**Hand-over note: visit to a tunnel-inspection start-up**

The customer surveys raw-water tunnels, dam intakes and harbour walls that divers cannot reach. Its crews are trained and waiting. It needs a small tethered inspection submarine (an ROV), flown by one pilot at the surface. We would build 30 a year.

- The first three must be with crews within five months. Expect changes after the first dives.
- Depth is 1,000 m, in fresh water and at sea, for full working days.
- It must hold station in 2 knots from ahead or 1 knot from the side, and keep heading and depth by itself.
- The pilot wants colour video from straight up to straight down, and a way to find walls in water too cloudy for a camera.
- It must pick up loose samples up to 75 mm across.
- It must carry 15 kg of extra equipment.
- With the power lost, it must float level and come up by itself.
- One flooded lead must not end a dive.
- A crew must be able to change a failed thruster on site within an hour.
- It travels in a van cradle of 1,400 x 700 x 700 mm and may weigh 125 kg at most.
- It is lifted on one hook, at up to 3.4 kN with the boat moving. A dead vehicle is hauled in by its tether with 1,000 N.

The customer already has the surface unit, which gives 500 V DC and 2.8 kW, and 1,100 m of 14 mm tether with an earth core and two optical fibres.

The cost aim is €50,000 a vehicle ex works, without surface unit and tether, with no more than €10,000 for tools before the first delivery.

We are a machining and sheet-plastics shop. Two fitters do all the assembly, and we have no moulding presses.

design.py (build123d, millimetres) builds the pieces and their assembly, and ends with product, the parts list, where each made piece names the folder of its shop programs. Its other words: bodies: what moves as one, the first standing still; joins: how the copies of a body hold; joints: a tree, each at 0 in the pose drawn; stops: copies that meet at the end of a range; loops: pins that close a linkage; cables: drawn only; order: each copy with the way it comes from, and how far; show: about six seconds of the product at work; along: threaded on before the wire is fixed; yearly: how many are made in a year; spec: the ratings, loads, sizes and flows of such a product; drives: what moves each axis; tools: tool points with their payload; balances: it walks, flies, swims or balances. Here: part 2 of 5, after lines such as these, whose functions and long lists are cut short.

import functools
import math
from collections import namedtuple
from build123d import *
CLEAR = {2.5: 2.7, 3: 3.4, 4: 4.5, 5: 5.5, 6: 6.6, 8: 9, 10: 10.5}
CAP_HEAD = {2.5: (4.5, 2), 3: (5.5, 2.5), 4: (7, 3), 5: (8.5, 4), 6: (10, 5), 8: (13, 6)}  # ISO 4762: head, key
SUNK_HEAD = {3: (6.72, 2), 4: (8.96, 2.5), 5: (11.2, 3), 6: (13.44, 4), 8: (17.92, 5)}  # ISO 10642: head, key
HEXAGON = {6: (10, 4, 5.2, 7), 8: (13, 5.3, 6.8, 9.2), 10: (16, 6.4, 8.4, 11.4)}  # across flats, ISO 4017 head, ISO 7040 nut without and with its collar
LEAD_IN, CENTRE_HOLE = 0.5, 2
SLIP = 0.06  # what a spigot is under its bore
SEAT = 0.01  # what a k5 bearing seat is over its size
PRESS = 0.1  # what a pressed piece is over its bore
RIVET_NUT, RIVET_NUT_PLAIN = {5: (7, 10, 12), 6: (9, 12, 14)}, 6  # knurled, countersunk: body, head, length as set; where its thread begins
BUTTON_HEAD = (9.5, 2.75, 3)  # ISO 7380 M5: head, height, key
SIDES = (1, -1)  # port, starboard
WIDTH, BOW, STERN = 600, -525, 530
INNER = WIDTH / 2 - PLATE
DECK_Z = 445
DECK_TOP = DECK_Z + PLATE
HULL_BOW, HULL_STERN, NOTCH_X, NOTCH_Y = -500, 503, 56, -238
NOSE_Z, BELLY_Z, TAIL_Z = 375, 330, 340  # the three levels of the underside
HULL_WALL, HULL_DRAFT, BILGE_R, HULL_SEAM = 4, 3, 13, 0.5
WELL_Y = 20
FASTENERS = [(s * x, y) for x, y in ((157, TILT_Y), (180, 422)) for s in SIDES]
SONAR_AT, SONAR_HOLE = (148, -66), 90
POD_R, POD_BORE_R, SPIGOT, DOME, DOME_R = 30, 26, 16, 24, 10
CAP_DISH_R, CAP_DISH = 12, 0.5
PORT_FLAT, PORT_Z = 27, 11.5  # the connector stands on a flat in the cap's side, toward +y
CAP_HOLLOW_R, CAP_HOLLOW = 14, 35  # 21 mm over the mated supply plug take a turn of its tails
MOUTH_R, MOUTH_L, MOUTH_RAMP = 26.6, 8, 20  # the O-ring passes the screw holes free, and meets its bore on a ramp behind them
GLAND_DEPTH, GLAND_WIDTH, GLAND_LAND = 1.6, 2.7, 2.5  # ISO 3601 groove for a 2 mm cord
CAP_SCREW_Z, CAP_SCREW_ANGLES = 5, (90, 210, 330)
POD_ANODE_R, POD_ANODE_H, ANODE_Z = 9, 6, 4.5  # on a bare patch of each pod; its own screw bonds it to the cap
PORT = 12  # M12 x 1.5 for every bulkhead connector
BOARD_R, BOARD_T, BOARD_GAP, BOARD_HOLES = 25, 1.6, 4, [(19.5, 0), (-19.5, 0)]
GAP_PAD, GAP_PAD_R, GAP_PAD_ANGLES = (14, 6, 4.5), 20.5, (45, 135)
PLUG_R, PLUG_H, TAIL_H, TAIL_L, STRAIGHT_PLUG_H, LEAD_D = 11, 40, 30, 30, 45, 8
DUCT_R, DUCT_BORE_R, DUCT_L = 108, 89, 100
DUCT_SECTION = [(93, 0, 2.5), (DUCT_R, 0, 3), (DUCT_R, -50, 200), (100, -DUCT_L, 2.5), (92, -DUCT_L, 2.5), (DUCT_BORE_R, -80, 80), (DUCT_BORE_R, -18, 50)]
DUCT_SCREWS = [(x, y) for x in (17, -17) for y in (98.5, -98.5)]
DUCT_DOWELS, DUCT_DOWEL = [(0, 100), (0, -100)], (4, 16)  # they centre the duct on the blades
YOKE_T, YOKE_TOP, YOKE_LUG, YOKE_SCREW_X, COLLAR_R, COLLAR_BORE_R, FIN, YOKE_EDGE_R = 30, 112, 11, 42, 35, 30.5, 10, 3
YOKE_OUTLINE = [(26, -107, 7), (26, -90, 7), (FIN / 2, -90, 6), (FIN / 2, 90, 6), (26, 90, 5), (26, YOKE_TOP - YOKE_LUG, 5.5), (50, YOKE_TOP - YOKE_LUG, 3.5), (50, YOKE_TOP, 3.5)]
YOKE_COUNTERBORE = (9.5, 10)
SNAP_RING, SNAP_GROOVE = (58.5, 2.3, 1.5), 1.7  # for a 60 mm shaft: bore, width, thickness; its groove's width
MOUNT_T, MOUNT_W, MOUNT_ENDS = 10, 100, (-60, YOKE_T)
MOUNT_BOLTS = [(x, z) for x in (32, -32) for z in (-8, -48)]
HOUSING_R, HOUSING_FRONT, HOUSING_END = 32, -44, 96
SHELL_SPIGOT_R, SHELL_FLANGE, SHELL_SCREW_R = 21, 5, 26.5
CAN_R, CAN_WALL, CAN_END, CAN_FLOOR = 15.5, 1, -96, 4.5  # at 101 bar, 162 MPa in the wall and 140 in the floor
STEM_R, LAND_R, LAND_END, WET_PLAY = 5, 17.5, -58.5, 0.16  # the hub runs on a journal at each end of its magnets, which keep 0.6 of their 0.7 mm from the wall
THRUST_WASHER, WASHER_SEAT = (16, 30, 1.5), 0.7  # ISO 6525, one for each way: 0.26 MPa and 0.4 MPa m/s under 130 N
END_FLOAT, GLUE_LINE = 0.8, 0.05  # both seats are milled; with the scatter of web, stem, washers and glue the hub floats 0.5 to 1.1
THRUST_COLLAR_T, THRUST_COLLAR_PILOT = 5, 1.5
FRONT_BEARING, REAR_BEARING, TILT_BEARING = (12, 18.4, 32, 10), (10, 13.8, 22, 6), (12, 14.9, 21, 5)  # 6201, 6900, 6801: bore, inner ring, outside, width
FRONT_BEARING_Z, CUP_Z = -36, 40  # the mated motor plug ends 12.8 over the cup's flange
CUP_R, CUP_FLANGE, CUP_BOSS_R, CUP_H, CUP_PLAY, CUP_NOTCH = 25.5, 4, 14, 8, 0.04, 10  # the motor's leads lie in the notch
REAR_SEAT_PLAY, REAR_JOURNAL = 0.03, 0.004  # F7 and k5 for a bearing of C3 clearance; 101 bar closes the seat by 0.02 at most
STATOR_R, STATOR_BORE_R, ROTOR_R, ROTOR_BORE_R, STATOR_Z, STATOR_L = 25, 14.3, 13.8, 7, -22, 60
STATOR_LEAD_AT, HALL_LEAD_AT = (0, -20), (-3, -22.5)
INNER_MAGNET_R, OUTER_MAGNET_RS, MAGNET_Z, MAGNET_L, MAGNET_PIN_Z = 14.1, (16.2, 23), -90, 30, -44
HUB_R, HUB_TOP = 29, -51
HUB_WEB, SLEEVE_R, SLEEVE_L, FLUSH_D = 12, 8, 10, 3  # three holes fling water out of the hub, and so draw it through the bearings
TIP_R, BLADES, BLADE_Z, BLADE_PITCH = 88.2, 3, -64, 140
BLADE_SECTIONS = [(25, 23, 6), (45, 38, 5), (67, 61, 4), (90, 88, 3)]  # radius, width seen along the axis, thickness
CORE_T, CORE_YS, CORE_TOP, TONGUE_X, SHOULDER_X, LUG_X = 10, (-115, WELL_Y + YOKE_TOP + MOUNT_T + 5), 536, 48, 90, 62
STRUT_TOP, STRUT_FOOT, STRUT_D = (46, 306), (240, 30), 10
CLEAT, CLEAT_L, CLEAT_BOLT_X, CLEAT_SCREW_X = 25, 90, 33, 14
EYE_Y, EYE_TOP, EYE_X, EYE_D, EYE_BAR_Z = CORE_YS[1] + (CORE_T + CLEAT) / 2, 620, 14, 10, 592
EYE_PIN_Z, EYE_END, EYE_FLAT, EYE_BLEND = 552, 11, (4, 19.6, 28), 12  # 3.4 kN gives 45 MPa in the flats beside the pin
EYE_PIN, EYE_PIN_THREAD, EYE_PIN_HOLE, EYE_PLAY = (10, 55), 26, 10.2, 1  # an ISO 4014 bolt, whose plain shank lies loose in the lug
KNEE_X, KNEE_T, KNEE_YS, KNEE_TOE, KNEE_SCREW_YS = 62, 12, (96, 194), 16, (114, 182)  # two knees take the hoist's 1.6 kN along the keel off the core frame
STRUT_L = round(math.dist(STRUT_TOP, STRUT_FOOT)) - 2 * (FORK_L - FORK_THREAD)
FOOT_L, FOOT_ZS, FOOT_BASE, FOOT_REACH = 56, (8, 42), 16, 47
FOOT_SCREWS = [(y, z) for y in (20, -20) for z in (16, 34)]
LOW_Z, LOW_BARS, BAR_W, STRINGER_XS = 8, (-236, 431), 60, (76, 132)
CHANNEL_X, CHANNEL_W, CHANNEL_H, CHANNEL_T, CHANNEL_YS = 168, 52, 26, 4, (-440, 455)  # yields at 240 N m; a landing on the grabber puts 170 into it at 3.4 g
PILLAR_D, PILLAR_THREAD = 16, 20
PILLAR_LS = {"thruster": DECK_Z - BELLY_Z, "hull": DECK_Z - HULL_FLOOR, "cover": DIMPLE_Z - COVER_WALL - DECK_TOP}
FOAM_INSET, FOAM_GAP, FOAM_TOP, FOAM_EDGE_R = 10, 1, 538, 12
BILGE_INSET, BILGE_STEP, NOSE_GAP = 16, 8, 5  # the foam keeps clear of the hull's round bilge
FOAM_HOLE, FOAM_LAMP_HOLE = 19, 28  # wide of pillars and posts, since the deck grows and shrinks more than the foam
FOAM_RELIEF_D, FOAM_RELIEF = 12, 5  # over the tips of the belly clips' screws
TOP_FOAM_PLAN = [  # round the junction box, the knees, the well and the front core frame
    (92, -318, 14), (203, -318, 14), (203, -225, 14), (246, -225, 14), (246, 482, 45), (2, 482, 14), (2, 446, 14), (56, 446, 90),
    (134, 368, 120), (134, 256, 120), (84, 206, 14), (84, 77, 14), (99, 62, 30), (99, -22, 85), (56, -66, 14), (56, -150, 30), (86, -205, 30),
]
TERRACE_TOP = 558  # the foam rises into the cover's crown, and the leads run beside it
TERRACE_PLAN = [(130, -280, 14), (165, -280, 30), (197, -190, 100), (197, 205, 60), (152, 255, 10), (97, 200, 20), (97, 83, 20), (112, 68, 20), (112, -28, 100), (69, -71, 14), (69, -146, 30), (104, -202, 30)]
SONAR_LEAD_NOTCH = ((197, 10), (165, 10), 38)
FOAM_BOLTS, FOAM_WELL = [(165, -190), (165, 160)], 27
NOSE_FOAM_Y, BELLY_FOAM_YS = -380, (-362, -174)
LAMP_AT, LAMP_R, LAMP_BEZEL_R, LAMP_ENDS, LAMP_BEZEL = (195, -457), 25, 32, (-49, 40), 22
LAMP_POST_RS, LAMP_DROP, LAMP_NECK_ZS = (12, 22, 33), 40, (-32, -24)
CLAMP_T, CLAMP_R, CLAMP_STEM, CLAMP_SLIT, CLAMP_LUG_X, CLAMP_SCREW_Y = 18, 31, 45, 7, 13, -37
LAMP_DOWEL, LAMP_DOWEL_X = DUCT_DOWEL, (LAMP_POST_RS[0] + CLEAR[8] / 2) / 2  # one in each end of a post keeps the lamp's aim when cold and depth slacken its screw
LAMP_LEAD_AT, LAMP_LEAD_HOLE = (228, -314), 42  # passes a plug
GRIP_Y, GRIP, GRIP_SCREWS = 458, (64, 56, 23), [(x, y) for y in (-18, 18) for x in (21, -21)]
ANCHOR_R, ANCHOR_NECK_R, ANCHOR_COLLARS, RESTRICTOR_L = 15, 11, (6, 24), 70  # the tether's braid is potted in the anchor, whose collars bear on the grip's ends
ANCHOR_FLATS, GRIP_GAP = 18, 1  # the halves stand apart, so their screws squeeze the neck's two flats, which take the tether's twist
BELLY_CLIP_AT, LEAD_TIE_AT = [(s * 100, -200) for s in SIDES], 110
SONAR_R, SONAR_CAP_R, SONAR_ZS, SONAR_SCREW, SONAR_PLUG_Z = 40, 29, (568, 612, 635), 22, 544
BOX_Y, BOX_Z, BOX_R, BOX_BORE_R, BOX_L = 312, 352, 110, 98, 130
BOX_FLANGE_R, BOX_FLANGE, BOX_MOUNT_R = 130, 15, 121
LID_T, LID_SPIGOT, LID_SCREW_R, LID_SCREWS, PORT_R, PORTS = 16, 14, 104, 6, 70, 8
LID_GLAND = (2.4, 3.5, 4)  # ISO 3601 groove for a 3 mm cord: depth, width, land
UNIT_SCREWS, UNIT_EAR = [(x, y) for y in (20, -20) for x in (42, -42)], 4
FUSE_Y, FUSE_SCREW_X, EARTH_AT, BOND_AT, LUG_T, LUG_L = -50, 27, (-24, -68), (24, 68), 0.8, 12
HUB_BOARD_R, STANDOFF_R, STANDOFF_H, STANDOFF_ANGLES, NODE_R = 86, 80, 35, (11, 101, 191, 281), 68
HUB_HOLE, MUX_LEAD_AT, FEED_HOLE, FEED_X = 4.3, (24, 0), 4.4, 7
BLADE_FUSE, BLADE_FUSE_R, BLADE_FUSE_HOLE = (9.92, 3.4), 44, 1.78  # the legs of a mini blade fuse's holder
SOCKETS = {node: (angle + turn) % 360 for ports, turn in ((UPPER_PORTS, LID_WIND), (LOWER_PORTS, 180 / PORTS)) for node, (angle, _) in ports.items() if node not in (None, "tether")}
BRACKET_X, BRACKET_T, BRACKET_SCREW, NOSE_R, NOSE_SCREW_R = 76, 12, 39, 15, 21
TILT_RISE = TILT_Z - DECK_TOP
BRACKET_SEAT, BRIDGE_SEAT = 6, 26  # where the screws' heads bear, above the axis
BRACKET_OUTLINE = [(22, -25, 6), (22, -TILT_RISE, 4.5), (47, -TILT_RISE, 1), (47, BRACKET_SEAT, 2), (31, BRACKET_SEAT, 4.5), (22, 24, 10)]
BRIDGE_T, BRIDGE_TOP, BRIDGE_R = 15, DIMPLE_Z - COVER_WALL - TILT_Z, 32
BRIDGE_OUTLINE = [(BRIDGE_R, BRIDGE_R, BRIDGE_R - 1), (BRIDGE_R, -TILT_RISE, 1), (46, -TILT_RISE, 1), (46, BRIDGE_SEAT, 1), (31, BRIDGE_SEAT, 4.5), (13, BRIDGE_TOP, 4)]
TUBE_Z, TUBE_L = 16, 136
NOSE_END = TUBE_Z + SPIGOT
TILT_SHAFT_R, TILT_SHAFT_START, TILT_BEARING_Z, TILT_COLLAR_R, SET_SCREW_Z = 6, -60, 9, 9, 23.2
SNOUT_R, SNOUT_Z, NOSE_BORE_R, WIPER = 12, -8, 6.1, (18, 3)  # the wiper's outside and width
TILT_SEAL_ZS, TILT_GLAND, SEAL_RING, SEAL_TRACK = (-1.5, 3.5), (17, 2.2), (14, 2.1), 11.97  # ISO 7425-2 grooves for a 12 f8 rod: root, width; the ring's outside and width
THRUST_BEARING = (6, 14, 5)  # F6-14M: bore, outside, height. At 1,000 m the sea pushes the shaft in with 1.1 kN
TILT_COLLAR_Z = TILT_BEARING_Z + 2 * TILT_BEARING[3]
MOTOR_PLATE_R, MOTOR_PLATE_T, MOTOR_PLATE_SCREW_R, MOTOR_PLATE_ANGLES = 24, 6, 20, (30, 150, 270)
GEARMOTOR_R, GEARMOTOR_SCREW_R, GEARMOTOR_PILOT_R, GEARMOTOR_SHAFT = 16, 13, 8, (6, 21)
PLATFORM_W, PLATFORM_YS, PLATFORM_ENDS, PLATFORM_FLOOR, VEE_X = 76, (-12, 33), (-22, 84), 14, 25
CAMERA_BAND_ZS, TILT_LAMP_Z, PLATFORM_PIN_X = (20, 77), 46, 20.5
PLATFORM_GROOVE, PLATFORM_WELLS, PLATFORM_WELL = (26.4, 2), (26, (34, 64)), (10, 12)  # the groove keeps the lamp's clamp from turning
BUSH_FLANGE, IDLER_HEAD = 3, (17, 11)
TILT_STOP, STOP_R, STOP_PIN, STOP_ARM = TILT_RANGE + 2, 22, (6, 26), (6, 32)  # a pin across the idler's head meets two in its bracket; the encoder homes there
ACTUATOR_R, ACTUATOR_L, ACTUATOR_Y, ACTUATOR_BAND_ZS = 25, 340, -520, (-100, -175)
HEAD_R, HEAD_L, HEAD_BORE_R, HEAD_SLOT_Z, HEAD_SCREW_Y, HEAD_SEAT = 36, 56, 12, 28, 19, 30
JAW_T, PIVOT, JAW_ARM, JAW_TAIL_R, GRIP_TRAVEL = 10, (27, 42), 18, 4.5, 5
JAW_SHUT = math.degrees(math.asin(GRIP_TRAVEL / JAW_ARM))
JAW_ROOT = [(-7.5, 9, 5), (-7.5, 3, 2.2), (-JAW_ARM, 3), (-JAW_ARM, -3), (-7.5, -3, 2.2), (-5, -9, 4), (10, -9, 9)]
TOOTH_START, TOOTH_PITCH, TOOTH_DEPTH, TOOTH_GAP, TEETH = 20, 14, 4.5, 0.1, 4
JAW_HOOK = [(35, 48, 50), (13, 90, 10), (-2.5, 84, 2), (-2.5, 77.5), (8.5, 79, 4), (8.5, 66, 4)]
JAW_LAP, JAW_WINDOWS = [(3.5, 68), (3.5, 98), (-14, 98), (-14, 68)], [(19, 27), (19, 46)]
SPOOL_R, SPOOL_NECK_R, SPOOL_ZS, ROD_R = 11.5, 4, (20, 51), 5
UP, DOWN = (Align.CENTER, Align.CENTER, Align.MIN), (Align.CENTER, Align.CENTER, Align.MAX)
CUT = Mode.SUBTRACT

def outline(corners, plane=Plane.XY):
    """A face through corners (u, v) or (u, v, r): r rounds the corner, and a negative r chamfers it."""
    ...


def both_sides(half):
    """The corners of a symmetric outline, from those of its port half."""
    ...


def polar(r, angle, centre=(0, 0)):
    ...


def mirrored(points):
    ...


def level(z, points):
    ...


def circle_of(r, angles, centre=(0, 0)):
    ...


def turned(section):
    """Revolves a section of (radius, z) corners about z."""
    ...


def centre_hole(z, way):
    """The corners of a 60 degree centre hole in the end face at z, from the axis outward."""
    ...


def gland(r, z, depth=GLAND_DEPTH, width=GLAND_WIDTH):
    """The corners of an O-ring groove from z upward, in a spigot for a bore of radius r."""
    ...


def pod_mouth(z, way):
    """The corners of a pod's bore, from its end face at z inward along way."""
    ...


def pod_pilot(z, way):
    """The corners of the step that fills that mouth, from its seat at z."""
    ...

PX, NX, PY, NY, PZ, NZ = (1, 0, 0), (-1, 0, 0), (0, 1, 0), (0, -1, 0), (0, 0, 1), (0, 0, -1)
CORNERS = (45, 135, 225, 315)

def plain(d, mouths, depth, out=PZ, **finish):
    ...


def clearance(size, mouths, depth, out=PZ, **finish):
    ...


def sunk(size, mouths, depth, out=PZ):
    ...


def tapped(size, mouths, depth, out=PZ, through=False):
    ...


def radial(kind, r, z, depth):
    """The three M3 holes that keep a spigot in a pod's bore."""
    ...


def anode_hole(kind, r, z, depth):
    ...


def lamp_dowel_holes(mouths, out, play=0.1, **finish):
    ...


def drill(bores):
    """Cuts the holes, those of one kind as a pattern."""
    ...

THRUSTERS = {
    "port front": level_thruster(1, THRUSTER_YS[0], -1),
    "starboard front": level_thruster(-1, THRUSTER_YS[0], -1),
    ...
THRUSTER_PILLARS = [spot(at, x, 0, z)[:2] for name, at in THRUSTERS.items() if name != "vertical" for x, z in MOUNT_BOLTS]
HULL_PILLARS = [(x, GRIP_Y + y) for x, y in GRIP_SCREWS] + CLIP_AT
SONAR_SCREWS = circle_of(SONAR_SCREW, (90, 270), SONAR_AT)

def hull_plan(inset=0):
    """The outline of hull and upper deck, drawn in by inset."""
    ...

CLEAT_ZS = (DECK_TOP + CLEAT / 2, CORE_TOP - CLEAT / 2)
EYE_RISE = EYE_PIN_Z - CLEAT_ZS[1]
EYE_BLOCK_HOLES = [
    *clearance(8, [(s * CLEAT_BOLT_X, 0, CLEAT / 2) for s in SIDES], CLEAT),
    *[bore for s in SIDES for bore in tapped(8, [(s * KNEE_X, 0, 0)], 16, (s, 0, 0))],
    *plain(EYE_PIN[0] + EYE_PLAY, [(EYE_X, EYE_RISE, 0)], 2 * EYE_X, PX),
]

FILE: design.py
def make_eye_block():
    """y is up from its bolts; the shackle's flats lie on either side of its lug."""
    lug = EYE_X - (EYE_FLAT[0] + EYE_PLAY) / 2
    with BuildPart() as block:
        extrude(outline(both_sides([(KNEE_X, -CLEAT / 2), (KNEE_X, CLEAT / 2), (lug, CLEAT / 2, 3.2), (lug, EYE_RISE + CLEAT / 2, -1)])), amount=CLEAT / 2, both=True)
        drill(EYE_BLOCK_HOLES)
    return block.part


KNEE_HOLES = clearance(8, [(0, CLEAT_ZS[1] - DECK_TOP, KNEE_T / 2)], KNEE_T) + tapped(6, [(y - EYE_Y, 0, 0) for y in KNEE_SCREW_YS], 17, NY)


def make_knee():
    """x is aft and y up, from the deck under the eye block."""
    (front, back), top = (y - EYE_Y for y in KNEE_YS), CORE_TOP - DECK_TOP
    with BuildPart() as knee:
        side = [(front, 0), (back, 0), (back, KNEE_TOE, 10), (CLEAT / 2, top, 8), (-CLEAT / 2, top, 8), (front, KNEE_TOE, 10)]
        extrude(outline(side), amount=KNEE_T / 2, both=True)
        drill(KNEE_HOLES)
    return knee.part


EYE_LEG, EYE_CHEEK = EYE_TOP - EYE_D / 2 - EYE_X - EYE_PIN_Z, EYE_X + EYE_FLAT[0] / 2
EYE_HOLES = plain(EYE_PIN_HOLE, [(EYE_CHEEK, 0, 0)], 2 * EYE_CHEEK, PX)


def make_lift_eye():
    """A shackle of rod with forged flats; z = 0 is its pin."""
    flat_top = EYE_FLAT[2] - EYE_END
    with BuildPart() as eye:
        with BuildLine(Plane.XZ):
            Line((-EYE_X, flat_top + EYE_BLEND), (-EYE_X, EYE_LEG))
            ThreePointArc((-EYE_X, EYE_LEG), (0, EYE_LEG + EYE_X), (EYE_X, EYE_LEG))
            Line((EYE_X, EYE_LEG), (EYE_X, flat_top + EYE_BLEND))
        with BuildSketch(Plane((-EYE_X, 0, flat_top + EYE_BLEND))):
            Circle(EYE_D / 2)
        sweep()
        for x in (EYE_X, -EYE_X):
            with BuildSketch(Plane((x, 0, flat_top))) as flat:
                Rectangle(*EYE_FLAT[:2])
            with BuildSketch(Plane((x, 0, flat_top + EYE_BLEND))):
                Circle(EYE_D / 2)
            loft()
            extrude(flat.sketch, amount=-EYE_FLAT[2])
        drill(EYE_HOLES)
    return eye.part


EYE_BAR_D, EYE_BAR_L = 6, 2 * EYE_X - EYE_D


def make_eye_bar():
    with BuildPart() as bar:
        with BuildSketch(Plane.YZ):
            Circle(EYE_BAR_D / 2)
        extrude(amount=EYE_BAR_L / 2, both=True)
    return bar.part


def make_strut():
    with BuildPart() as strut:
        turned([(0, 0), (STRUT_D / 2, 0, -LEAD_IN), (STRUT_D / 2, STRUT_L, -LEAD_IN), (0, STRUT_L)])
    return strut.part


FOOT_HOLES = tapped(6, level(0, FOOT_SCREWS), FOOT_BASE, NZ, through=True) + clearance(10, [(CORE_T / 2, STRUT_FOOT[1], INNER - STRUT_FOOT[0])], CORE_T, PX)


def make_strut_foot():
    """z = 0 lies on the skid's inner face."""
    with BuildPart() as foot:
        tee = both_sides([(FOOT_L / 2, 0), (FOOT_L / 2, FOOT_BASE), (CORE_T / 2, FOOT_BASE), (CORE_T / 2, FOOT_REACH)])
        extrude(outline(tee, Plane.XZ.offset(-FOOT_ZS[1])), amount=FOOT_ZS[1] - FOOT_ZS[0])
        chamfer(foot.edges().group_by(Axis.Z)[-1], 2 * LEAD_IN)
        drill(FOOT_HOLES)
    return foot.part


def make_tool_channel():
    half, t = CHANNEL_W / 2, CHANNEL_T
    with BuildPart() as channel:
        section = both_sides([(half, 0, 2 * t), (half, CHANNEL_H, -LEAD_IN), (half - t, CHANNEL_H, -LEAD_IN), (half - t, t, t)])
        extrude(outline(section, Plane.XZ.offset(-CHANNEL_YS[1])), amount=CHANNEL_YS[1] - CHANNEL_YS[0])
        ends = channel.edges().group_by(Axis.Y)
        chamfer(ends[0] + ends[-1], LEAD_IN)
        drill(clearance(6, [(0, y, t) for y in LOW_BARS], t))
    return channel.part


def pillar_holes(length):
    return tapped(6, [(0, 0, length)], PILLAR_THREAD) + tapped(6, [(0, 0, 0)], PILLAR_THREAD, NZ)


def pillar(length):
    with BuildPart() as post:
        turned([(0, 0), (PILLAR_D / 2, 0, -LEAD_IN), (PILLAR_D / 2, length, -LEAD_IN), (0, length)])
        drill(pillar_holes(length))
    return post.part


def make_thruster_pillar():
    return pillar(PILLAR_LS["thruster"])


def make_hull_pillar():
    return pillar(PILLAR_LS["hull"])


def make_cover_post():
    return pillar(PILLAR_LS["cover"])


GRIP_HOLES = clearance(6, level(-GRIP_GAP / 2, GRIP_SCREWS), GRIP[2] - GRIP_GAP / 2)


def make_tether_grip():
    """One half; the anchor's axis is y."""
    with BuildPart() as half:
        with BuildSketch(Plane.XY.offset(-GRIP[2])):
            RectangleRounded(*GRIP[:2], 6)
        extrude(amount=GRIP[2] - GRIP_GAP / 2)
        Box(2 * ANCHOR_NECK_R, GRIP[1], ANCHOR_FLATS, mode=CUT)
        drill(GRIP_HOLES)
    return half.part


# ---------------------------------------------------------------- Buoyancy
HULL_FOAM_Z, BELLY_FOAM_Z, NOSE_FOAM_Z = (z + HULL_WALL for z in (TAIL_Z + FOAM_GAP, BELLY_Z + FOAM_GAP, NOSE_Z + NOSE_GAP))
HULL_FOAM_HOLES = [
    *plain(FOAM_HOLE, level(HULL_FOAM_Z, THRUSTER_PILLARS + HULL_PILLARS + SONAR_SCREWS), DECK_Z - HULL_FOAM_Z, NZ),
    *plain(FOAM_RELIEF_D, level(HULL_FOAM_Z, BELLY_CLIP_AT), FOAM_RELIEF, NZ, through=False),
    *plain(FOAM_LAMP_HOLE, level(NOSE_FOAM_Z, mirrored([LAMP_AT])), DECK_Z - NOSE_FOAM_Z, NZ),
]
BELLY_FOAM_HOLES = plain(PILLAR_D + 0.5, level(HULL_FOAM_Z, [at for at in THRUSTER_PILLARS if at[1] < 0] + BELLY_CLIP_AT), HULL_FOAM_Z - BELLY_FOAM_Z)


def make_hull_foam():
    with BuildPart() as foam:
        plan = [(x, max(y, HULL_BOW + BILGE_INSET), r) for x, y, r in hull_plan(FOAM_INSET)]  # clear of the rivet nuts
        extrude(outline(plan, Plane.XY.offset(DECK_Z)), amount=HULL_FOAM_Z + BILGE_STEP - DECK_Z)
        extrude(outline(hull_plan(BILGE_INSET), Plane.XY.offset(HULL_FOAM_Z)), amount=BILGE_STEP)
        with Locations((0, NOSE_FOAM_Y, NOSE_FOAM_Z)):  # the step over the hull's nose
            Box(WIDTH, NOSE_FOAM_Y - BOW, NOSE_FOAM_Z - HULL_FOAM_Z, align=(Align.CENTER, Align.MAX, Align.MAX), mode=CUT)
        with BuildSketch(Plane.XY.offset(HULL_FOAM_Z)):
            with Locations((0, WELL_Y)):
                Circle(DUCT_R + 2)
            with Locations((0, BOX_Y)):
                Circle(BOX_R + 2)
            with Locations(*[(0, y) for y in CORE_YS]):
                SlotOverall(2 * SHOULDER_X + 10, 22)
            with Locations((0, CORE_YS[1] - 10)):  # room for the vertical thruster's mount
                RectangleRounded(MOUNT_W + 12, 64, 11)
            with Locations(*mirrored([LAMP_LEAD_AT])):
                Circle(LAMP_LEAD_HOLE / 2)
        extrude(amount=DECK_Z - HULL_FOAM_Z, mode=CUT)
        drill(HULL_FOAM_HOLES)
    return foam.part


def make_belly_foam():
    (front, rear), inside, outside = BELLY_FOAM_YS, NOTCH_X + BILGE_INSET, INNER - BILGE_INSET
    with BuildPart() as foam:
        with BuildSketch(Plane.XY.offset(BELLY_FOAM_Z)):
            add(outline(both_sides([hull_plan(BILGE_INSET)[0], (inside, front, 12), (outside, front, 12), (outside, rear, 12)])))
            with Locations(*mirrored([LAMP_LEAD_AT])):
                Circle(LAMP_LEAD_HOLE / 2, mode=CUT)
        extrude(amount=HULL_FOAM_Z - BELLY_FOAM_Z)
        drill(BELLY_FOAM_HOLES)
    return foam.part


def top_foam_holes(side):
    return clearance(8, [(side * x, y, TERRACE_TOP) for x, y in FOAM_BOLTS], TERRACE_TOP - DECK_TOP, counter=(26, TERRACE_TOP - FOAM_TOP + FOAM_WELL)) + plain(FOAM_HOLE, level(FOAM_TOP, [at for at in FASTENERS[2:] if at[0] * side > 0]), FOAM_TOP - DECK_TOP)


def terrace(side):
    with BuildSketch() as plan:
        add(outline([(side * x, y, r) for x, y, r in TERRACE_PLAN]))
        if side > 0:
            SlotCenterPoint(*SONAR_LEAD_NOTCH, mode=CUT)
    return plan.sketch


def top_foam(side):
    raised = terrace(side)
    with BuildPart() as foam:
        extrude(outline([(side * x, y, r) for x, y, r in TOP_FOAM_PLAN], Plane.XY.offset(DECK_TOP)), amount=FOAM_TOP - DECK_TOP)
        fillet(foam.edges().group_by(Axis.Z)[-1], FOAM_EDGE_R)
        extrude(Pos(0, 0, FOAM_TOP) * raised, amount=TERRACE_TOP - FOAM_TOP)
        if side > 0:
            with BuildSketch(Plane.XY.offset(DECK_TOP)):  # a bay for the sonar and its plug
                with Locations(SONAR_AT):
                    Circle(SONAR_R + 2)
                    SlotCenterPoint((0, SONAR_R), (0, SONAR_R + PLUG_H - 8), 2 * PLUG_R + 8)
            extrude(amount=TERRACE_TOP - DECK_TOP, mode=CUT)
        drill(top_foam_holes(side))
    return foam.part


def make_port_foam():
    return top_foam(1)


def make_starboard_foam():
    return top_foam(-1)


# ---------------------------------------------------------------- Pod cap, pod tube and node boards
CAP_PORT = Pos(0, PORT_FLAT, PORT_Z) * Rot(-90, 0, 0)
CAP_HOLES = [
    *tapped(PORT, [(0, PORT_FLAT, PORT_Z)], PORT_FLAT - CAP_HOLLOW_R + 2, PY, through=True),
    *tapped(2.5, level(-SPIGOT, BOARD_HOLES), 6, NZ),
    *radial(tapped, MOUTH_R, -CAP_SCREW_Z, 7.5),
    *anode_hole(tapped, MOUTH_R, -ANODE_Z, 8),
]


def make_pod_cap():
    r, dish = POD_BORE_R - SLIP / 2, [(CAP_DISH_R, DOME), (CAP_DISH_R, DOME - CAP_DISH), (0, DOME - CAP_DISH)]
    with BuildPart() as cap:
        turned([(0, CAP_HOLLOW - SPIGOT), (CAP_HOLLOW_R, CAP_HOLLOW - SPIGOT), (CAP_HOLLOW_R, -SPIGOT), (r, -SPIGOT, -LEAD_IN), *gland(POD_BORE_R, GLAND_LAND - SPIGOT), *pod_pilot(0, -1)[::-1], (POD_R, 0), (POD_R, DOME, DOME_R), *dish])
        with Locations(CAP_PORT):
            Box(2 * POD_R, 2 * DOME, POD_R, align=UP, mode=CUT)
        drill(CAP_HOLES)
    return cap.part


TUBE_HOLES = radial(sunk, POD_R, CAP_SCREW_Z, 5) + radial(sunk, POD_R, TUBE_L - CAP_SCREW_Z, 5) + anode_hole(clearance, POD_R, TUBE_L - ANODE_Z, 5)


def make_pod_tube():
    with BuildPart() as tube:
        turned([*pod_mouth(0, 1)[::-1], (POD_R, 0, -0.3), (POD_R, TUBE_L, -0.3), *pod_mouth(TUBE_L, -1)])
        drill(TUBE_HOLES)
    return tube.part


FEED_HOLES = mirrored([(FEED_X, y) for _, y in UNIT_SCREWS[::2]])


def board(r, *holes):
    """holes: a diameter and its places."""
    with BuildPart() as laminate:
        with BuildSketch():
            Circle(r)
            for d, places in holes:
                with Locations(*places):
                    Circle(d / 2, mode=CUT)
        extrude(amount=BOARD_T)
    return laminate.part


def make_drive_board():
    return board(BOARD_R, (CLEAR[2.5], BOARD_HOLES))


def make_tilt_board():
    return board(BOARD_R, (CLEAR[2.5], BOARD_HOLES))


def make_navigation_board():
    return board(BOARD_R, (CLEAR[2.5], BOARD_HOLES))


def make_distribution_board():
    legs = [polar(s * BLADE_FUSE[1] / 2, SOCKETS[node] + 90, polar(BLADE_FUSE_R + run, SOCKETS[node])) for node in THRUSTERS for run in (0, BLADE_FUSE[0]) for s in SIDES]
    return board(HUB_BOARD_R, (HUB_HOLE, STANDOFFS), (FEED_HOLE, FEED_HOLES), (BLADE_FUSE_HOLE, legs))


# ---------------------------------------------------------------- Thruster
SHELL_SCREWS = circle_of(SHELL_SCREW_R, CORNERS)
HOUSING_HOLES = tapped(4, level(HOUSING_FRONT, SHELL_SCREWS), 9, NZ) + radial(sunk, POD_R, HOUSING_END - CAP_SCREW_Z, 5) + anode_hole(clearance, POD_R, HOUSING_END - ANODE_Z, 5)
BEARING_SHOULDER = FRONT_BEARING_Z + FRONT_BEARING[3]


def make_motor_housing():
    seat, bearing, neck = COLLAR_BORE_R + PRESS / 2, FRONT_BEARING[2] / 2, ROTOR_R + 0.45
    root, groove_end = SNAP_RING[0] / 2, YOKE_T + SNAP_GROOVE
    with BuildPart() as housing:
        turned([
            (HOUSING_R, HOUSING_FRONT, -0.3), (HOUSING_R, 0), (seat, 0), (seat, YOKE_T - 2), (POD_R, YOKE_T), (root, YOKE_T), (root, groove_end), (POD_R, groove_end), (POD_R, HOUSING_END, -0.3),
            *pod_mouth(HOUSING_END, -1), (POD_BORE_R, CUP_Z + CUP_FLANGE + 2), (CUP_R, CUP_Z + CUP_FLANGE + 1), (CUP_R, CUP_Z), (STATOR_R, CUP_Z, -0.1), (STATOR_R, STATOR_Z), (neck, STATOR_Z),
            (neck, BEARING_SHOULDER), (bearing, BEARING_SHOULDER), (bearing, FRONT_BEARING_Z, -LEAD_IN), (SHELL_SPIGOT_R, FRONT_BEARING_Z), (SHELL_SPIGOT_R, HOUSING_FRONT, -1),
        ])
        drill(HOUSING_HOLES)
    return housing.part


SHAFT_HOLES = plain(3, [(FRONT_BEARING[0] / 2 + SEAT, 0, MAGNET_PIN_Z)], FRONT_BEARING[0] + 1, PX)


def make_motor_shaft():
    front, rear, magnet, rotor = (FRONT_BEARING[0] + SEAT) / 2, (REAR_BEARING[0] + REAR_JOURNAL) / 2, (FRONT_BEARING[0] - SLIP) / 2, ROTOR_BORE_R - SLIP / 2
    collar, end = 8.5, CUP_Z + REAR_BEARING[3]
    with BuildPart() as shaft:
        turned([
            (0, MAGNET_Z + 20), (magnet, MAGNET_Z + 20, -LEAD_IN), (magnet, FRONT_BEARING_Z - 1), (front, FRONT_BEARING_Z), (front, BEARING_SHOULDER), (collar, BEARING_SHOULDER),
            (collar, STATOR_Z), (rotor, STATOR_Z), (rotor, CUP_Z, -LEAD_IN), (rear, CUP_Z), (rear, end, -LEAD_IN), *centre_hole(end, -1)[::-1],
        ])
        drill(SHAFT_HOLES)
    return shaft.part


CUP_FLOOR_Z = CUP_Z + REAR_BEARING[3] + 0.5


def cup_notch():
    with BuildSketch() as notch:
        SlotCenterPoint((0, -CUP_R), STATOR_LEAD_AT, CUP_NOTCH)
    return notch.sketch


def make_bearing_cup():
    """A slip fit, bonded to the housing's shoulder, so that its seat stays as bored. The rear bearing slides in it, so that the front one alone locates the shaft."""
    r, seat, notch = CUP_R - CUP_PLAY / 2, (REAR_BEARING[2] + REAR_SEAT_PLAY) / 2, cup_notch()
    with BuildPart() as cup:
        turned([(seat, CUP_Z, -LEAD_IN), (r, CUP_Z, -0.2), (r, CUP_Z + CUP_FLANGE), (CUP_BOSS_R, CUP_Z + CUP_FLANGE, 1), (CUP_BOSS_R, CUP_Z + CUP_H, 1), (0, CUP_Z + CUP_H), (0, CUP_FLOOR_Z), (seat, CUP_FLOOR_Z)])
        extrude(notch, amount=CUP_Z + CUP_H, mode=CUT)
    return cup.part


WEB_TOP = CAN_END - END_FLOAT / 2 - THRUST_WASHER[2] - GLUE_LINE
WEB_END = WEB_TOP - HUB_WEB
THRUST_COLLAR_Z = WEB_END - GLUE_LINE - THRUST_WASHER[2] - END_FLOAT / 2
STEM_END = THRUST_COLLAR_Z - THRUST_COLLAR_PILOT

SHELL_HOLES = tapped(5, [(0, 0, STEM_END)], 10, NZ) + sunk(4, level(HOUSING_FRONT - SHELL_FLANGE, SHELL_SCREWS), SHELL_FLANGE, NZ)


def make_isolation_shell():
    r, stem, land, wet, bore = SHELL_SPIGOT_R - SLIP / 2, STEM_R - WET_PLAY / 2, LAND_R - WET_PLAY / 2, HOUSING_FRONT - SHELL_FLANGE, CAN_R - CAN_WALL
    with BuildPart() as shell:
        turned([
            (0, STEM_END), (stem, STEM_END, -LEAD_IN), (stem, CAN_END, 0.4), (CAN_R, CAN_END, -LEAD_IN), (CAN_R, LAND_END, 1), (land, LAND_END, -LEAD_IN), (land, wet, 1),
            (HOUSING_R, wet, -0.3), (HOUSING_R, HOUSING_FRONT), (r, HOUSING_FRONT),
            *gland(SHELL_SPIGOT_R, FRONT_BEARING_Z - GLAND_LAND - GLAND_WIDTH), (r, FRONT_BEARING_Z - 0.1, -LEAD_IN), (bore, FRONT_BEARING_Z - 0.1), (bore, CAN_END + CAN_FLOOR), (0, CAN_END + CAN_FLOOR),
        ])
        drill(SHELL_HOLES)
    return shell.part


MAGNET_SEAT_R, WASHER_SEAT_R = OUTER_MAGNET_RS[1] + SLIP / 2, THRUST_WASHER[1] / 2 + 0.25  # sintered with 0.4 of stock


def bush(bore, seat, low, high):
    r = seat + PRESS / 2
    with BuildPart() as ring:
        turned([(bore, low), (r, low, -LEAD_IN), (r, high), (bore, high, -LEAD_IN)])
    return ring.part


def make_sleeve_bearing():
    return bush(STEM_R, SLEEVE_R, WEB_TOP - SLEEVE_L, WEB_TOP)


def make_hub_ring():
    return bush(LAND_R, MAGNET_SEAT_R, MAGNET_Z + MAGNET_L, HUB_TOP)


THRUST_COLLAR_HOLES = sunk(5, [(0, 0, THRUST_COLLAR_Z - THRUST_COLLAR_T)], THRUST_COLLAR_T, NZ)


def make_thrust_collar():
    end = THRUST_COLLAR_Z - THRUST_COLLAR_T
    with BuildPart() as collar:
        turned([(0, end), (CAN_R, end, 2), (CAN_R, THRUST_COLLAR_Z), (STEM_R, THRUST_COLLAR_Z), (STEM_R, STEM_END), (0, STEM_END)])
        drill(THRUST_COLLAR_HOLES)
    return collar.part


PROPELLER_HOLES = [bore for angle in range(0, 360, 360 // BLADES) for bore in plain(FLUSH_D, [(*polar(HUB_R, angle), MAGNET_Z - FLUSH_D)], HUB_R - CAN_R, (*polar(1, angle), 0))]


def make_propeller():
    room, washer, lip, floor = CAN_R + 1.5, WASHER_SEAT_R, STEM_R + 1, WEB_TOP - SLEEVE_L
    with BuildPart() as blade:
        for r, width, thick in BLADE_SECTIONS:
            angle = math.atan(BLADE_PITCH / (2 * math.pi * r))
            with BuildSketch(Plane.YZ.offset(r)):
                with Locations((0, BLADE_Z)):
                    SlotOverall(width / math.cos(angle), thick, rotation=math.degrees(angle))
        loft()
        Cylinder(TIP_R, DUCT_L, rotation=(0, 0, 180), align=DOWN, mode=Mode.INTERSECT)
    with BuildPart() as propeller:
        turned([
            (lip, WEB_END), (washer, WEB_END), (washer, WEB_END - WASHER_SEAT), (HUB_R, WEB_END - WASHER_SEAT, 13), (HUB_R, HUB_TOP, 1), (MAGNET_SEAT_R, HUB_TOP, -LEAD_IN), (MAGNET_SEAT_R, MAGNET_Z),
            (room, MAGNET_Z), (room, WEB_TOP + WASHER_SEAT), (washer, WEB_TOP + WASHER_SEAT), (washer, WEB_TOP), (SLEEVE_R, WEB_TOP, -LEAD_IN), (SLEEVE_R, floor), (lip, floor),
        ])
        with PolarLocations(0, BLADES, start_angle=60):
            add(blade.part)
        drill(PROPELLER_HOLES)
    return propeller.part


DUCT_HOLES = tapped(5, level(0, DUCT_SCREWS), 17) + plain(DUCT_DOWEL[0], level(0, DUCT_DOWELS), DUCT_DOWEL[1] / 2 + 1, through=False)


def make_duct():
    with BuildPart() as duct:
        turned(DUCT_SECTION)
        drill(DUCT_HOLES)
    return duct.part


YOKE_HOLES = [
    *clearance(5, level(YOKE_T, DUCT_SCREWS), YOKE_T, counter=YOKE_COUNTERBORE),
    *clearance(6, [(s * YOKE_SCREW_X, YOKE_TOP, YOKE_T / 2) for s in SIDES], YOKE_LUG + 1, PY),
    *plain(DUCT_DOWEL[0], level(0, DUCT_DOWELS), DUCT_DOWEL[1] / 2 + 1, NZ, through=False, ream=True),
]


def make_yoke():
    with BuildPart() as yoke:
        with BuildSketch() as face:
            add(outline(both_sides(YOKE_OUTLINE)))
            Circle(COLLAR_R)
            fillet([v for v in face.vertices() if abs(abs(v.X) - FIN / 2) < 0.01 and abs(v.Y) < COLLAR_R], 10)
        extrude(amount=YOKE_T)
        fillet(yoke.edges().group_by(Axis.Z)[-1], YOKE_EDGE_R)
        Cylinder(COLLAR_BORE_R, YOKE_T, align=UP, mode=CUT)
        Cone(COLLAR_BORE_R + LEAD_IN, COLLAR_BORE_R, LEAD_IN, align=UP, mode=CUT)
        drill(YOKE_HOLES)
    return yoke.part


MOUNT_HOLES = tapped(6, [(s * YOKE_SCREW_X, YOKE_T / 2, MOUNT_T) for s in SIDES], MOUNT_T, through=True) + sunk(6, level(MOUNT_T, MOUNT_BOLTS), MOUNT_T)


def make_mount_plate():
    """y runs along the thruster's axis, and the yoke stands on the upper face."""
    with BuildPart() as plate:
        extrude(outline(both_sides([(MOUNT_W / 2, end, 8) for end in MOUNT_ENDS])), amount=MOUNT_T)
        drill(MOUNT_HOLES)
    return plate.part


# ---------------------------------------------------------------- Junction box
LID_SCREW_AT = circle_of(LID_SCREW_R, range(0, 360, 360 // LID_SCREWS))
STANDOFFS, FUSE_SCREWS = circle_of(STANDOFF_R, STANDOFF_ANGLES), mirrored([(FUSE_SCREW_X, FUSE_Y)])
BOX_FLANGE_Z, LID_INSIDE = DECK_TOP - BOX_Z, LID_T + LID_SPIGOT
BOX_HOLES = [
    *tapped(5, level(LID_T + BOX_L, LID_SCREW_AT), 11),
    *tapped(5, level(LID_T, LID_SCREW_AT), 11, NZ),
    *clearance(6, level(BOX_FLANGE_Z + BOX_FLANGE, circle_of(BOX_MOUNT_R, CORNERS)), BOX_FLANGE),
]
LID_HOLES = [
    *clearance(5, level(0, LID_SCREW_AT), LID_T, NZ),
    *tapped(PORT, level(0, circle_of(PORT_R, range(0, 360, 360 // PORTS))), LID_INSIDE, NZ, through=True),
    *tapped(6, [(0, 0, 0)], 12, NZ),
    *tapped(4, level(LID_INSIDE, UNIT_SCREWS + STANDOFFS + FUSE_SCREWS + [EARTH_AT, BOND_AT]), 10),
]


def make_box_tube():
    top, flange_top = LID_T + BOX_L, BOX_FLANGE_Z + BOX_FLANGE
    with BuildPart() as tube:
        turned([(BOX_BORE_R, LID_T, -1), (BOX_R, LID_T, -LEAD_IN), (BOX_R, BOX_FLANGE_Z), (BOX_FLANGE_R, BOX_FLANGE_Z, -LEAD_IN), (BOX_FLANGE_R, flange_top, -LEAD_IN), (BOX_R, flange_top, 1), (BOX_R, top, -LEAD_IN), (BOX_BORE_R, top, -1)])
        drill(BOX_HOLES)
    return tube.part


def make_box_lid():
    r, (depth, width, land) = BOX_BORE_R - SLIP, LID_GLAND
    with BuildPart() as lid:
        groove = [(r, LID_INSIDE - land - width), (BOX_BORE_R - depth, LID_INSIDE - land - width), (BOX_BORE_R - depth, LID_INSIDE - land), (r, LID_INSIDE - land)]
        turned([(0, 0), (BOX_R, 0, -1), (BOX_R, LID_T), (r, LID_T), *groove, (r, LID_INSIDE, -1), (0, LID_INSIDE)])
        drill(LID_HOLES)
    return lid.part


# ---------------------------------------------------------------- Camera tilt
NOSE_SCREWS, MOTOR_PLATE_SCREWS, GEARMOTOR_SCREWS = circle_of(NOSE_SCREW_R, CORNERS), circle_of(MOTOR_PLATE_SCREW_R, MOTOR_PLATE_ANGLES), circle_of(GEARMOTOR_SCREW_R, CAP_SCREW_ANGLES)
NOSE_HOLES = tapped(4, level(BRACKET_T, NOSE_SCREWS), 9.5, NZ) + tapped(3, level(NOSE_END, MOTOR_PLATE_SCREWS), 7.5) + radial(tapped, MOUTH_R, TUBE_Z + CAP_SCREW_Z, 7.5)


def make_tilt_nose():
    r, pilot, seat = POD_BORE_R - SLIP / 2, NOSE_R - SLIP / 2, TILT_BEARING[2] / 2
    root, half = (size / 2 for size in TILT_GLAND)
    grooves = [corner for z in reversed(TILT_SEAL_ZS) for corner in ((NOSE_BORE_R, z + half), (root, z + half), (root, z - half), (NOSE_BORE_R, z - half))]
    with BuildPart() as nose:
        turned([
            *grooves, (NOSE_BORE_R, SNOUT_Z + WIPER[1]), (WIPER[0] / 2, SNOUT_Z + WIPER[1]), (WIPER[0] / 2, SNOUT_Z, -0.3), (SNOUT_R, SNOUT_Z, -LEAD_IN),
            (SNOUT_R, 0), (pilot, 0, -LEAD_IN), (pilot, BRACKET_T), (POD_R, BRACKET_T, -LEAD_IN), (POD_R, TUBE_Z), *pod_pilot(TUBE_Z, 1), *gland(POD_BORE_R, NOSE_END - GLAND_LAND - GLAND_WIDTH),
            (r, NOSE_END, -LEAD_IN), (seat, NOSE_END, -LEAD_IN), (seat, TILT_BEARING_Z - 0.2), (seat - 1.5, TILT_BEARING_Z - 0.2), (seat - 1.5, TILT_BEARING_Z - 1), (NOSE_BORE_R, TILT_BEARING_Z - 1, -LEAD_IN),
        ])
        drill(NOSE_HOLES)
    return nose.part


TILT_SHAFT_END = NOSE_END - THRUST_BEARING[2]
PLATFORM_PIN_HOLE = plain(4, [(0, TILT_SHAFT_R, PLATFORM_PIN_X - BRACKET_X)], 2 * TILT_SHAFT_R, PY)
TILT_SHAFT_HOLES = [
    *plain(GEARMOTOR_SHAFT[0], [(0, 0, TILT_SHAFT_END)], 11.5, through=False),
    *tapped(5, [(0, TILT_COLLAR_R, SET_SCREW_Z)], TILT_COLLAR_R - 1, PY, through=True),
    *[bore for s in SIDES for bore in plain(4, [(0, s * TILT_SHAFT_R, PLATFORM_PIN_X - BRACKET_X)], 2 * TILT_SHAFT_R, (0, s, 0), sink=5.2)],  # both mouths pass the seals
]


def make_tilt_shaft():
    r, seat = SEAL_TRACK / 2, TILT_SHAFT_R + SEAT / 2
    with BuildPart() as shaft:
        ring = TILT_BEARING[1] / 2 - 0.2
        shoulder = [(ring, TILT_COLLAR_Z), (ring, TILT_COLLAR_Z + 0.5), (TILT_COLLAR_R, TILT_COLLAR_Z + 0.5)]
        turned([*centre_hole(TILT_SHAFT_START, 1), (r - 1, TILT_SHAFT_START), (r, TILT_SHAFT_START + 1.8), (r, TILT_BEARING_Z - 1), (seat, TILT_BEARING_Z), (seat, TILT_COLLAR_Z), *shoulder, (TILT_COLLAR_R, TILT_SHAFT_END, -LEAD_IN), (0, TILT_SHAFT_END)])
        drill(TILT_SHAFT_HOLES)
    return shaft.part


IDLER_NECK = BRACKET_T + BUSH_FLANGE + 1
STOP_ARM_Z = IDLER_NECK + IDLER_HEAD[1] / 2
IDLER_HOLES = PLATFORM_PIN_HOLE + plain(STOP_ARM[0], [(0, IDLER_HEAD[0] / 2, STOP_ARM_Z)], IDLER_HEAD[0], PY, ream=True)


def make_idler_pin():
    """Its head keeps the bush in the bracket, and carries the stop arm."""
    r, (head, high) = TILT_SHAFT_R - SLIP / 2, IDLER_HEAD
    with BuildPart() as pin:
        turned([*centre_hole(TILT_SHAFT_START, 1), (r, TILT_SHAFT_START, -LEAD_IN), (r, IDLER_NECK), (head / 2, IDLER_NECK), (head / 2, IDLER_NECK + high), (0, IDLER_NECK + high)])
        drill(IDLER_HOLES)
    return pin.part


MOTOR_PLATE_WEB = 3.8
MOTOR_PLATE_HOLES = clearance(3, level(0, MOTOR_PLATE_SCREWS), MOTOR_PLATE_T, NZ) + sunk(3, level(0, GEARMOTOR_SCREWS), MOTOR_PLATE_T, NZ)


def make_motor_plate():
    with BuildPart() as plate:
        bore, floor = GEARMOTOR_SHAFT[0] / 2 + 0.5, MOTOR_PLATE_WEB
        turned([(bore, 0), (MOTOR_PLATE_R, 0), (MOTOR_PLATE_R, MOTOR_PLATE_T, -0.3), (GEARMOTOR_PILOT_R, MOTOR_PLATE_T, -0.3), (GEARMOTOR_PILOT_R, floor), (bore, floor)])
        drill(MOTOR_PLATE_HOLES)
    return plate.part


def foot_holes(thickness, seat):
    return clearance(6, [(s * BRACKET_SCREW, seat, thickness / 2) for s in SIDES], seat + TILT_RISE, PY)


STOP_PINS = mirrored([polar(STOP_R, 90 - TILT_STOP - math.degrees(math.asin((STOP_PIN[0] + STOP_ARM[0]) / 2 / STOP_R)))])
BRACKET_HOLES = foot_holes(BRACKET_T, BRACKET_SEAT) + sunk(4, level(0, NOSE_SCREWS), BRACKET_T, NZ) + plain(STOP_PIN[0], level(0, STOP_PINS), BRACKET_T, NZ, ream=True)
BRIDGE_HOLES = foot_holes(BRIDGE_T, BRIDGE_SEAT) + tapped(6, [(0, BRIDGE_TOP, BRIDGE_T / 2)], 17, PY)


def make_tilt_bracket():
    with BuildPart() as bracket:
        with BuildSketch():
            add(outline(both_sides(BRACKET_OUTLINE)))
            Circle(NOSE_R, mode=CUT)
        extrude(amount=BRACKET_T)
        with Locations((0, 0, BRACKET_T)):
            Cone(NOSE_R, NOSE_R + LEAD_IN, LEAD_IN, align=DOWN, mode=CUT)
        drill(BRACKET_HOLES)
    return bracket.part


def make_cover_bridge():
    with BuildPart() as bridge:
        extrude(outline(both_sides(BRIDGE_OUTLINE)), amount=BRIDGE_T)
        drill(BRIDGE_HOLES)
    return bridge.part


def make_idler_bush():
    r, bore, top = NOSE_R + PRESS / 2, TILT_SHAFT_R + 0.1, BRACKET_T + BUSH_FLANGE
    with BuildPart() as bush:
        turned([(bore, 0, -LEAD_IN), (r, 0, -LEAD_IN), (r, BRACKET_T), (NOSE_R + 2, BRACKET_T), (NOSE_R + 2, top), (bore, top)])
    return bush.part


PLATFORM_HOLES = [
    *plain(4, [(s * PLATFORM_PIN_X, PLATFORM_FLOOR, 0) for s in SIDES], PLATFORM_FLOOR - PLATFORM_YS[0], PY),
    *sunk(8, [(0, PLATFORM_FLOOR, TILT_LAMP_Z)], PLATFORM_FLOOR - PLATFORM_YS[0], PY),
    *plain(PLATFORM_WELL[0], [(s * PLATFORM_WELLS[0], PLATFORM_YS[0], z) for z in PLATFORM_WELLS[1] for s in SIDES], PLATFORM_WELL[1], NY, through=False),
    *plain(2 * TILT_SHAFT_R, [(PLATFORM_W / 2, 0, 0)], PLATFORM_W, PX, ream=True, sink=2 * (TILT_SHAFT_R + LEAD_IN)),
]


def make_camera_platform():
    """The camera lies on two 45 degree lands."""
    (low, high), half = PLATFORM_YS, PLATFORM_W / 2
    with BuildPart() as platform:
        groove, deep = PLATFORM_GROOVE[0] / 2, PLATFORM_GROOVE[1]
        section = both_sides([(groove, low + deep), (groove, low), (half, low), (half, high), (VEE_X, high, VEE_X - high), (VEE_X, PLATFORM_FLOOR)])
        extrude(outline(section, Plane.XY.offset(PLATFORM_ENDS[0])), amount=PLATFORM_ENDS[1] - PLATFORM_ENDS[0])
        drill(PLATFORM_HOLES)
    return platform.part


CLAMP_HOLES = [
    *tapped(8, [(0, CLAMP_STEM, 0)], CLAMP_STEM - LAMP_R + 1, PY, through=True),
    *lamp_dowel_holes([(LAMP_DOWEL_X, CLAMP_STEM, 0)], PY),
    *clearance(5, [(CLAMP_LUG_X, CLAMP_SCREW_Y, 0)], CLAMP_LUG_X - CLAMP_SLIT / 2, PX),
    *tapped(5, [(-CLAMP_LUG_X, CLAMP_SCREW_Y, 0)], CLAMP_LUG_X - CLAMP_SLIT / 2, NX, through=True),
]


def make_lamp_clamp():
    with BuildPart() as clamp:
        with BuildSketch() as face:
            add(outline(both_sides([(CLAMP_LUG_X, CLAMP_SCREW_Y - 7, 2), (CLAMP_LUG_X, CLAMP_STEM, 1)])))
            Circle(CLAMP_R)
            fillet([v for v in face.vertices() if abs(abs(v.X) - CLAMP_LUG_X) < 0.01 and abs(v.Y) < CLAMP_R], 3.5)
            Circle(LAMP_R, mode=CUT)
            Rectangle(CLAMP_SLIT, 2 * CLAMP_R, align=(Align.CENTER, Align.MAX), mode=CUT)
        extrude(amount=CLAMP_T / 2, both=True)
        drill(CLAMP_HOLES)
    return clamp.part


LAMP_POST_HOLES = [bore for z, out in ((DECK_Z - NOSE_Z, PZ), (-LAMP_DROP, NZ)) for bore in lamp_dowel_holes([(LAMP_DOWEL_X, 0, z)], out, -PRESS / 2, ream=True)]


def make_lamp_post():
    """z = 0 is the shoulder that holds the hull's nose up."""
    (stem, neck, foot), (low, high), bore, top = LAMP_POST_RS, LAMP_NECK_ZS, CLEAR[8] / 2, DECK_Z - NOSE_Z
    with BuildPart() as post:
        turned([(bore, -LAMP_DROP), (foot, -LAMP_DROP, -2), (foot, low), (neck, low), (neck, high), (foot, high), (foot, -2), (neck, 0), (stem, 0), (stem, top, -1), (bore, top)])
        drill(LAMP_POST_HOLES)
    return post.part


# ---------------------------------------------------------------- Grabber
HEAD_SLOT = JAW_T + 0.4
PIVOT_CHORD = math.sqrt(HEAD_R**2 - (PIVOT[0] - 3) ** 2)
HEAD_HOLES = [
    *clearance(5, [(0, s * HEAD_SCREW_Y, HEAD_L) for s in SIDES], HEAD_L, counter=(9.5, HEAD_L - HEAD_SEAT)),
    *plain(6, [(s * PIVOT[0], HEAD_R, PIVOT[1]) for s in SIDES], HEAD_R + PIVOT_CHORD, PY, ream=True, counter=(10, 21)),
]


def make_grabber_head():
    """The slot flares where it leaves the head's side, rim and face, so that no raw edge meets a hand."""
    rim, middle = 5, HEAD_SLOT_Z + HEAD_R
    reach = {0: HEAD_L - middle, 45: (HEAD_R - rim + HEAD_L - middle) / math.sqrt(2), 90: HEAD_R}
    with BuildPart() as head:
        turned([(HEAD_BORE_R, 0, -LEAD_IN), (HEAD_R, 0, ACTUATOR_R - HEAD_R), (HEAD_R, HEAD_L, -rim), (HEAD_BORE_R, HEAD_L, -LEAD_IN)])
        with Locations((0, 0, HEAD_SLOT_Z)):
            Box(2 * HEAD_R + 2, HEAD_SLOT, HEAD_L, align=UP, mode=CUT)
        for lean in (-90, -45, 0, 45, 90):
            flare = Plane(Pos(0, 0, middle) * Rot(0, lean, 0) * Pos(0, 0, reach[abs(lean)] - 2 * LEAD_IN))
            for k in (-2, 2):
                with BuildSketch(flare.offset(k)):
                    Rectangle(2 * (HEAD_R + k), HEAD_SLOT + 2 * k)
            loft(ruled=True, mode=CUT)
        drill(HEAD_HOLES)
    return head.part


def finger(corners):
    return [(*tuple(Vector(out - PIVOT[0], ahead).rotate(Axis.Z, -JAW_SHUT))[:2], *r) for out, ahead, *r in corners]


JAW_HOLES = plain(6.1, [(0, 0, JAW_T / 2)], JAW_T, ream=True) + plain(10, level(JAW_T / 2, finger(JAW_WINDOWS)), JAW_T)
JAW_LAP_Z = -0.3


def make_jaw():
    teeth = [(TOOTH_DEPTH, ahead, 2.2) if k % 2 else (TOOTH_GAP, ahead) for k in range(2 * TEETH - 1) for ahead in [TOOTH_START + k * TOOTH_PITCH / 2]]
    with BuildPart() as jaw:
        with BuildSketch() as face:
            add(outline(JAW_ROOT + finger(JAW_HOOK + teeth[::-1])))
            with Locations((-JAW_ARM, 0)):
                Circle(JAW_TAIL_R)
            fillet([v for v in face.vertices() if abs(math.hypot(v.X + JAW_ARM, v.Y) - JAW_TAIL_R) < 0.01 and abs(v.Y) > 1], 2.2)
        extrude(amount=JAW_T / 2, both=True)
        extrude(outline(finger(JAW_LAP), Plane.XY.offset(JAW_LAP_Z)), amount=JAW_T, mode=CUT)
        drill(JAW_HOLES)
    return jaw.part


SPOOL_GROOVE = (PIVOT[1] - JAW_TAIL_R - 0.1, PIVOT[1] + JAW_TAIL_R + 0.1)
SPOOL_HOLES = tapped(6, [(0, 0, SPOOL_ZS[0])], 11, NZ)


def make_spool():
    (start, end), (low, high) = SPOOL_ZS, SPOOL_GROOVE
    with BuildPart() as spool:
        turned([(0, start), (SPOOL_R, start, -LEAD_IN), (SPOOL_R, low), (SPOOL_NECK_R, low), (SPOOL_NECK_R, high), (SPOOL_R, high), (SPOOL_R, end), (0, end)])
        drill(SPOOL_HOLES)
    return spool.part


# ---------------------------------------------------------------- Standard parts
def hexagon(flats, height, mode=Mode.ADD, z=0):
    extrude(outline(circle_of(flats / math.sqrt(3), range(0, 360, 60)), Plane.XY.offset(z)), amount=height, mode=mode)


def shank(d, length):
    return [(0, -length), (d / 2, -length, -d / 10)]


def make_cap_screw(d, length):
    head, key = CAP_HEAD[d]
    with BuildPart() as screw:
        turned([*shank(d, length), (d / 2, 0), (head / 2, 0), (head / 2, d, -d / 10), (0, d)])
        hexagon(key, -0.55 * d, CUT, d)
    return screw.part


def make_sunk_screw(d, length):
    head, key = SUNK_HEAD[d]
    with BuildPart() as screw:
        turned([*shank(d, length), (d / 2, (d - head) / 2), (head / 2, 0), (0, 0)])
        hexagon(key, -0.44 * d, CUT)
    return screw.part


def make_button_screw(d, length):
    head, height, key = BUTTON_HEAD
    with BuildPart() as screw:
        turned([*shank(d, length), (d / 2, 0), (head / 2, 0), (head / 2, 0.4), (0.34 * head, height, 2.5), (0, height)])
        hexagon(key, -0.4 * d, CUT, height)
    return screw.part


def make_bolt(d, length):
    with BuildPart() as bolt:
        turned([*shank(d, length), (d / 2, 0), (0, 0)])
        hexagon(*HEXAGON[d][:2])
    return bolt.part


def make_lock_nut(d):
    flats, _, height, collar = HEXAGON[d]
    with BuildPart() as nut:
        hexagon(flats, height)
        with Locations((0, 0, height)):
            Cone(0.47 * flats, 0.4 * flats, collar - height, align=UP)
        Hole(d / 2)
    return nut.part


def make_nut(d, height):
    with BuildPart() as nut:
        hexagon(HEXAGON[d][0], height)
        Hole(d / 2)
    return nut.part


def make_set_screw(d, length):
    with BuildPart() as screw:
        turned([*shank(d, length), (d / 2, 0), (0, 0)])
        hexagon(d / 2, -d / 2, CUT)
    return screw.part


def make_ring(bore, outside, height):
    with BuildPart() as ring:
        turned([(bore / 2, 0), (outside / 2, 0), (outside / 2, height), (bore / 2, height)])
    return ring.part


def make_inner_ring(bore, inner, outside, width):
    return make_ring(bore, inner, width)


def make_outer_ring(bore, inner, outside, width):
    return make_ring(inner + 0.6, outside, width)


def make_pin(d, length):
    with BuildPart() as pin:
        turned([(0, 0), (d / 2, 0, -d / 10), (d / 2, length, -d / 10), (0, length)])
    return pin.part


def make_o_ring(bore, cord):
    with BuildPart() as ring:
        Torus((bore + cord) / 2, cord / 2)
    return ring.part


def make_shaft_wiper():
    """Its lip leans toward the sea, at z = 0."""
    (outside, width), lip = WIPER, TILT_SHAFT_R - 0.2
    with BuildPart() as wiper:
        turned([(lip, 0.3), (lip + 0.7, 0.3), (lip + 1.8, width - 1), (outside / 2 - 1, width - 1), (outside / 2 - 1, 0), (outside / 2, 0), (outside / 2, width, -0.3), (lip + 1.2, width)])
    return wiper.part


def make_rivet_nut(d):
    """As set: the head lies flush at z = 0, and the shank has bulged behind the hull's wall."""
    body, head, length = RIVET_NUT[d]
    r, free, back = body / 2, body / 2 - 0.7, -HULL_WALL - 0.2
    with BuildPart() as nut:
        turned([
            (free, 0), (head / 2, 0), (r, r - head / 2), (r, back), (head / 2, back, 0.6), (head / 2, back - 1.4, 0.6), (r, back - 1.4),
            (r, -length, -0.3), (d / 2, -length), (d / 2, -RIVET_NUT_PLAIN), (free, -RIVET_NUT_PLAIN),
        ])
    return nut.part


def make_snap_ring():
    groove, width, thickness = SNAP_RING
    with BuildPart() as ring:
        with BuildSketch():
            Circle(groove / 2 + width)
            Circle(groove / 2, mode=CUT)
            Rectangle(groove, 4, align=(Align.MIN, Align.CENTER), mode=CUT)
        extrude(amount=thickness)
    return ring.part


def make_gap_pad():
    with BuildPart() as pad:
        Box(*GAP_PAD, align=DOWN)
    return pad.part


def make_earth_lug():
    with BuildPart() as lug:
        with BuildSketch():
            Circle(4)
            Rectangle(LUG_L, 4, align=(Align.MAX, Align.CENTER))
            Circle(2.15, mode=CUT)
        extrude(amount=LUG_T)
        with Locations((2.5 - LUG_L, 0, 2)):
            Cylinder(1.8, 5, rotation=(0, 90, 0))
    return lug.part
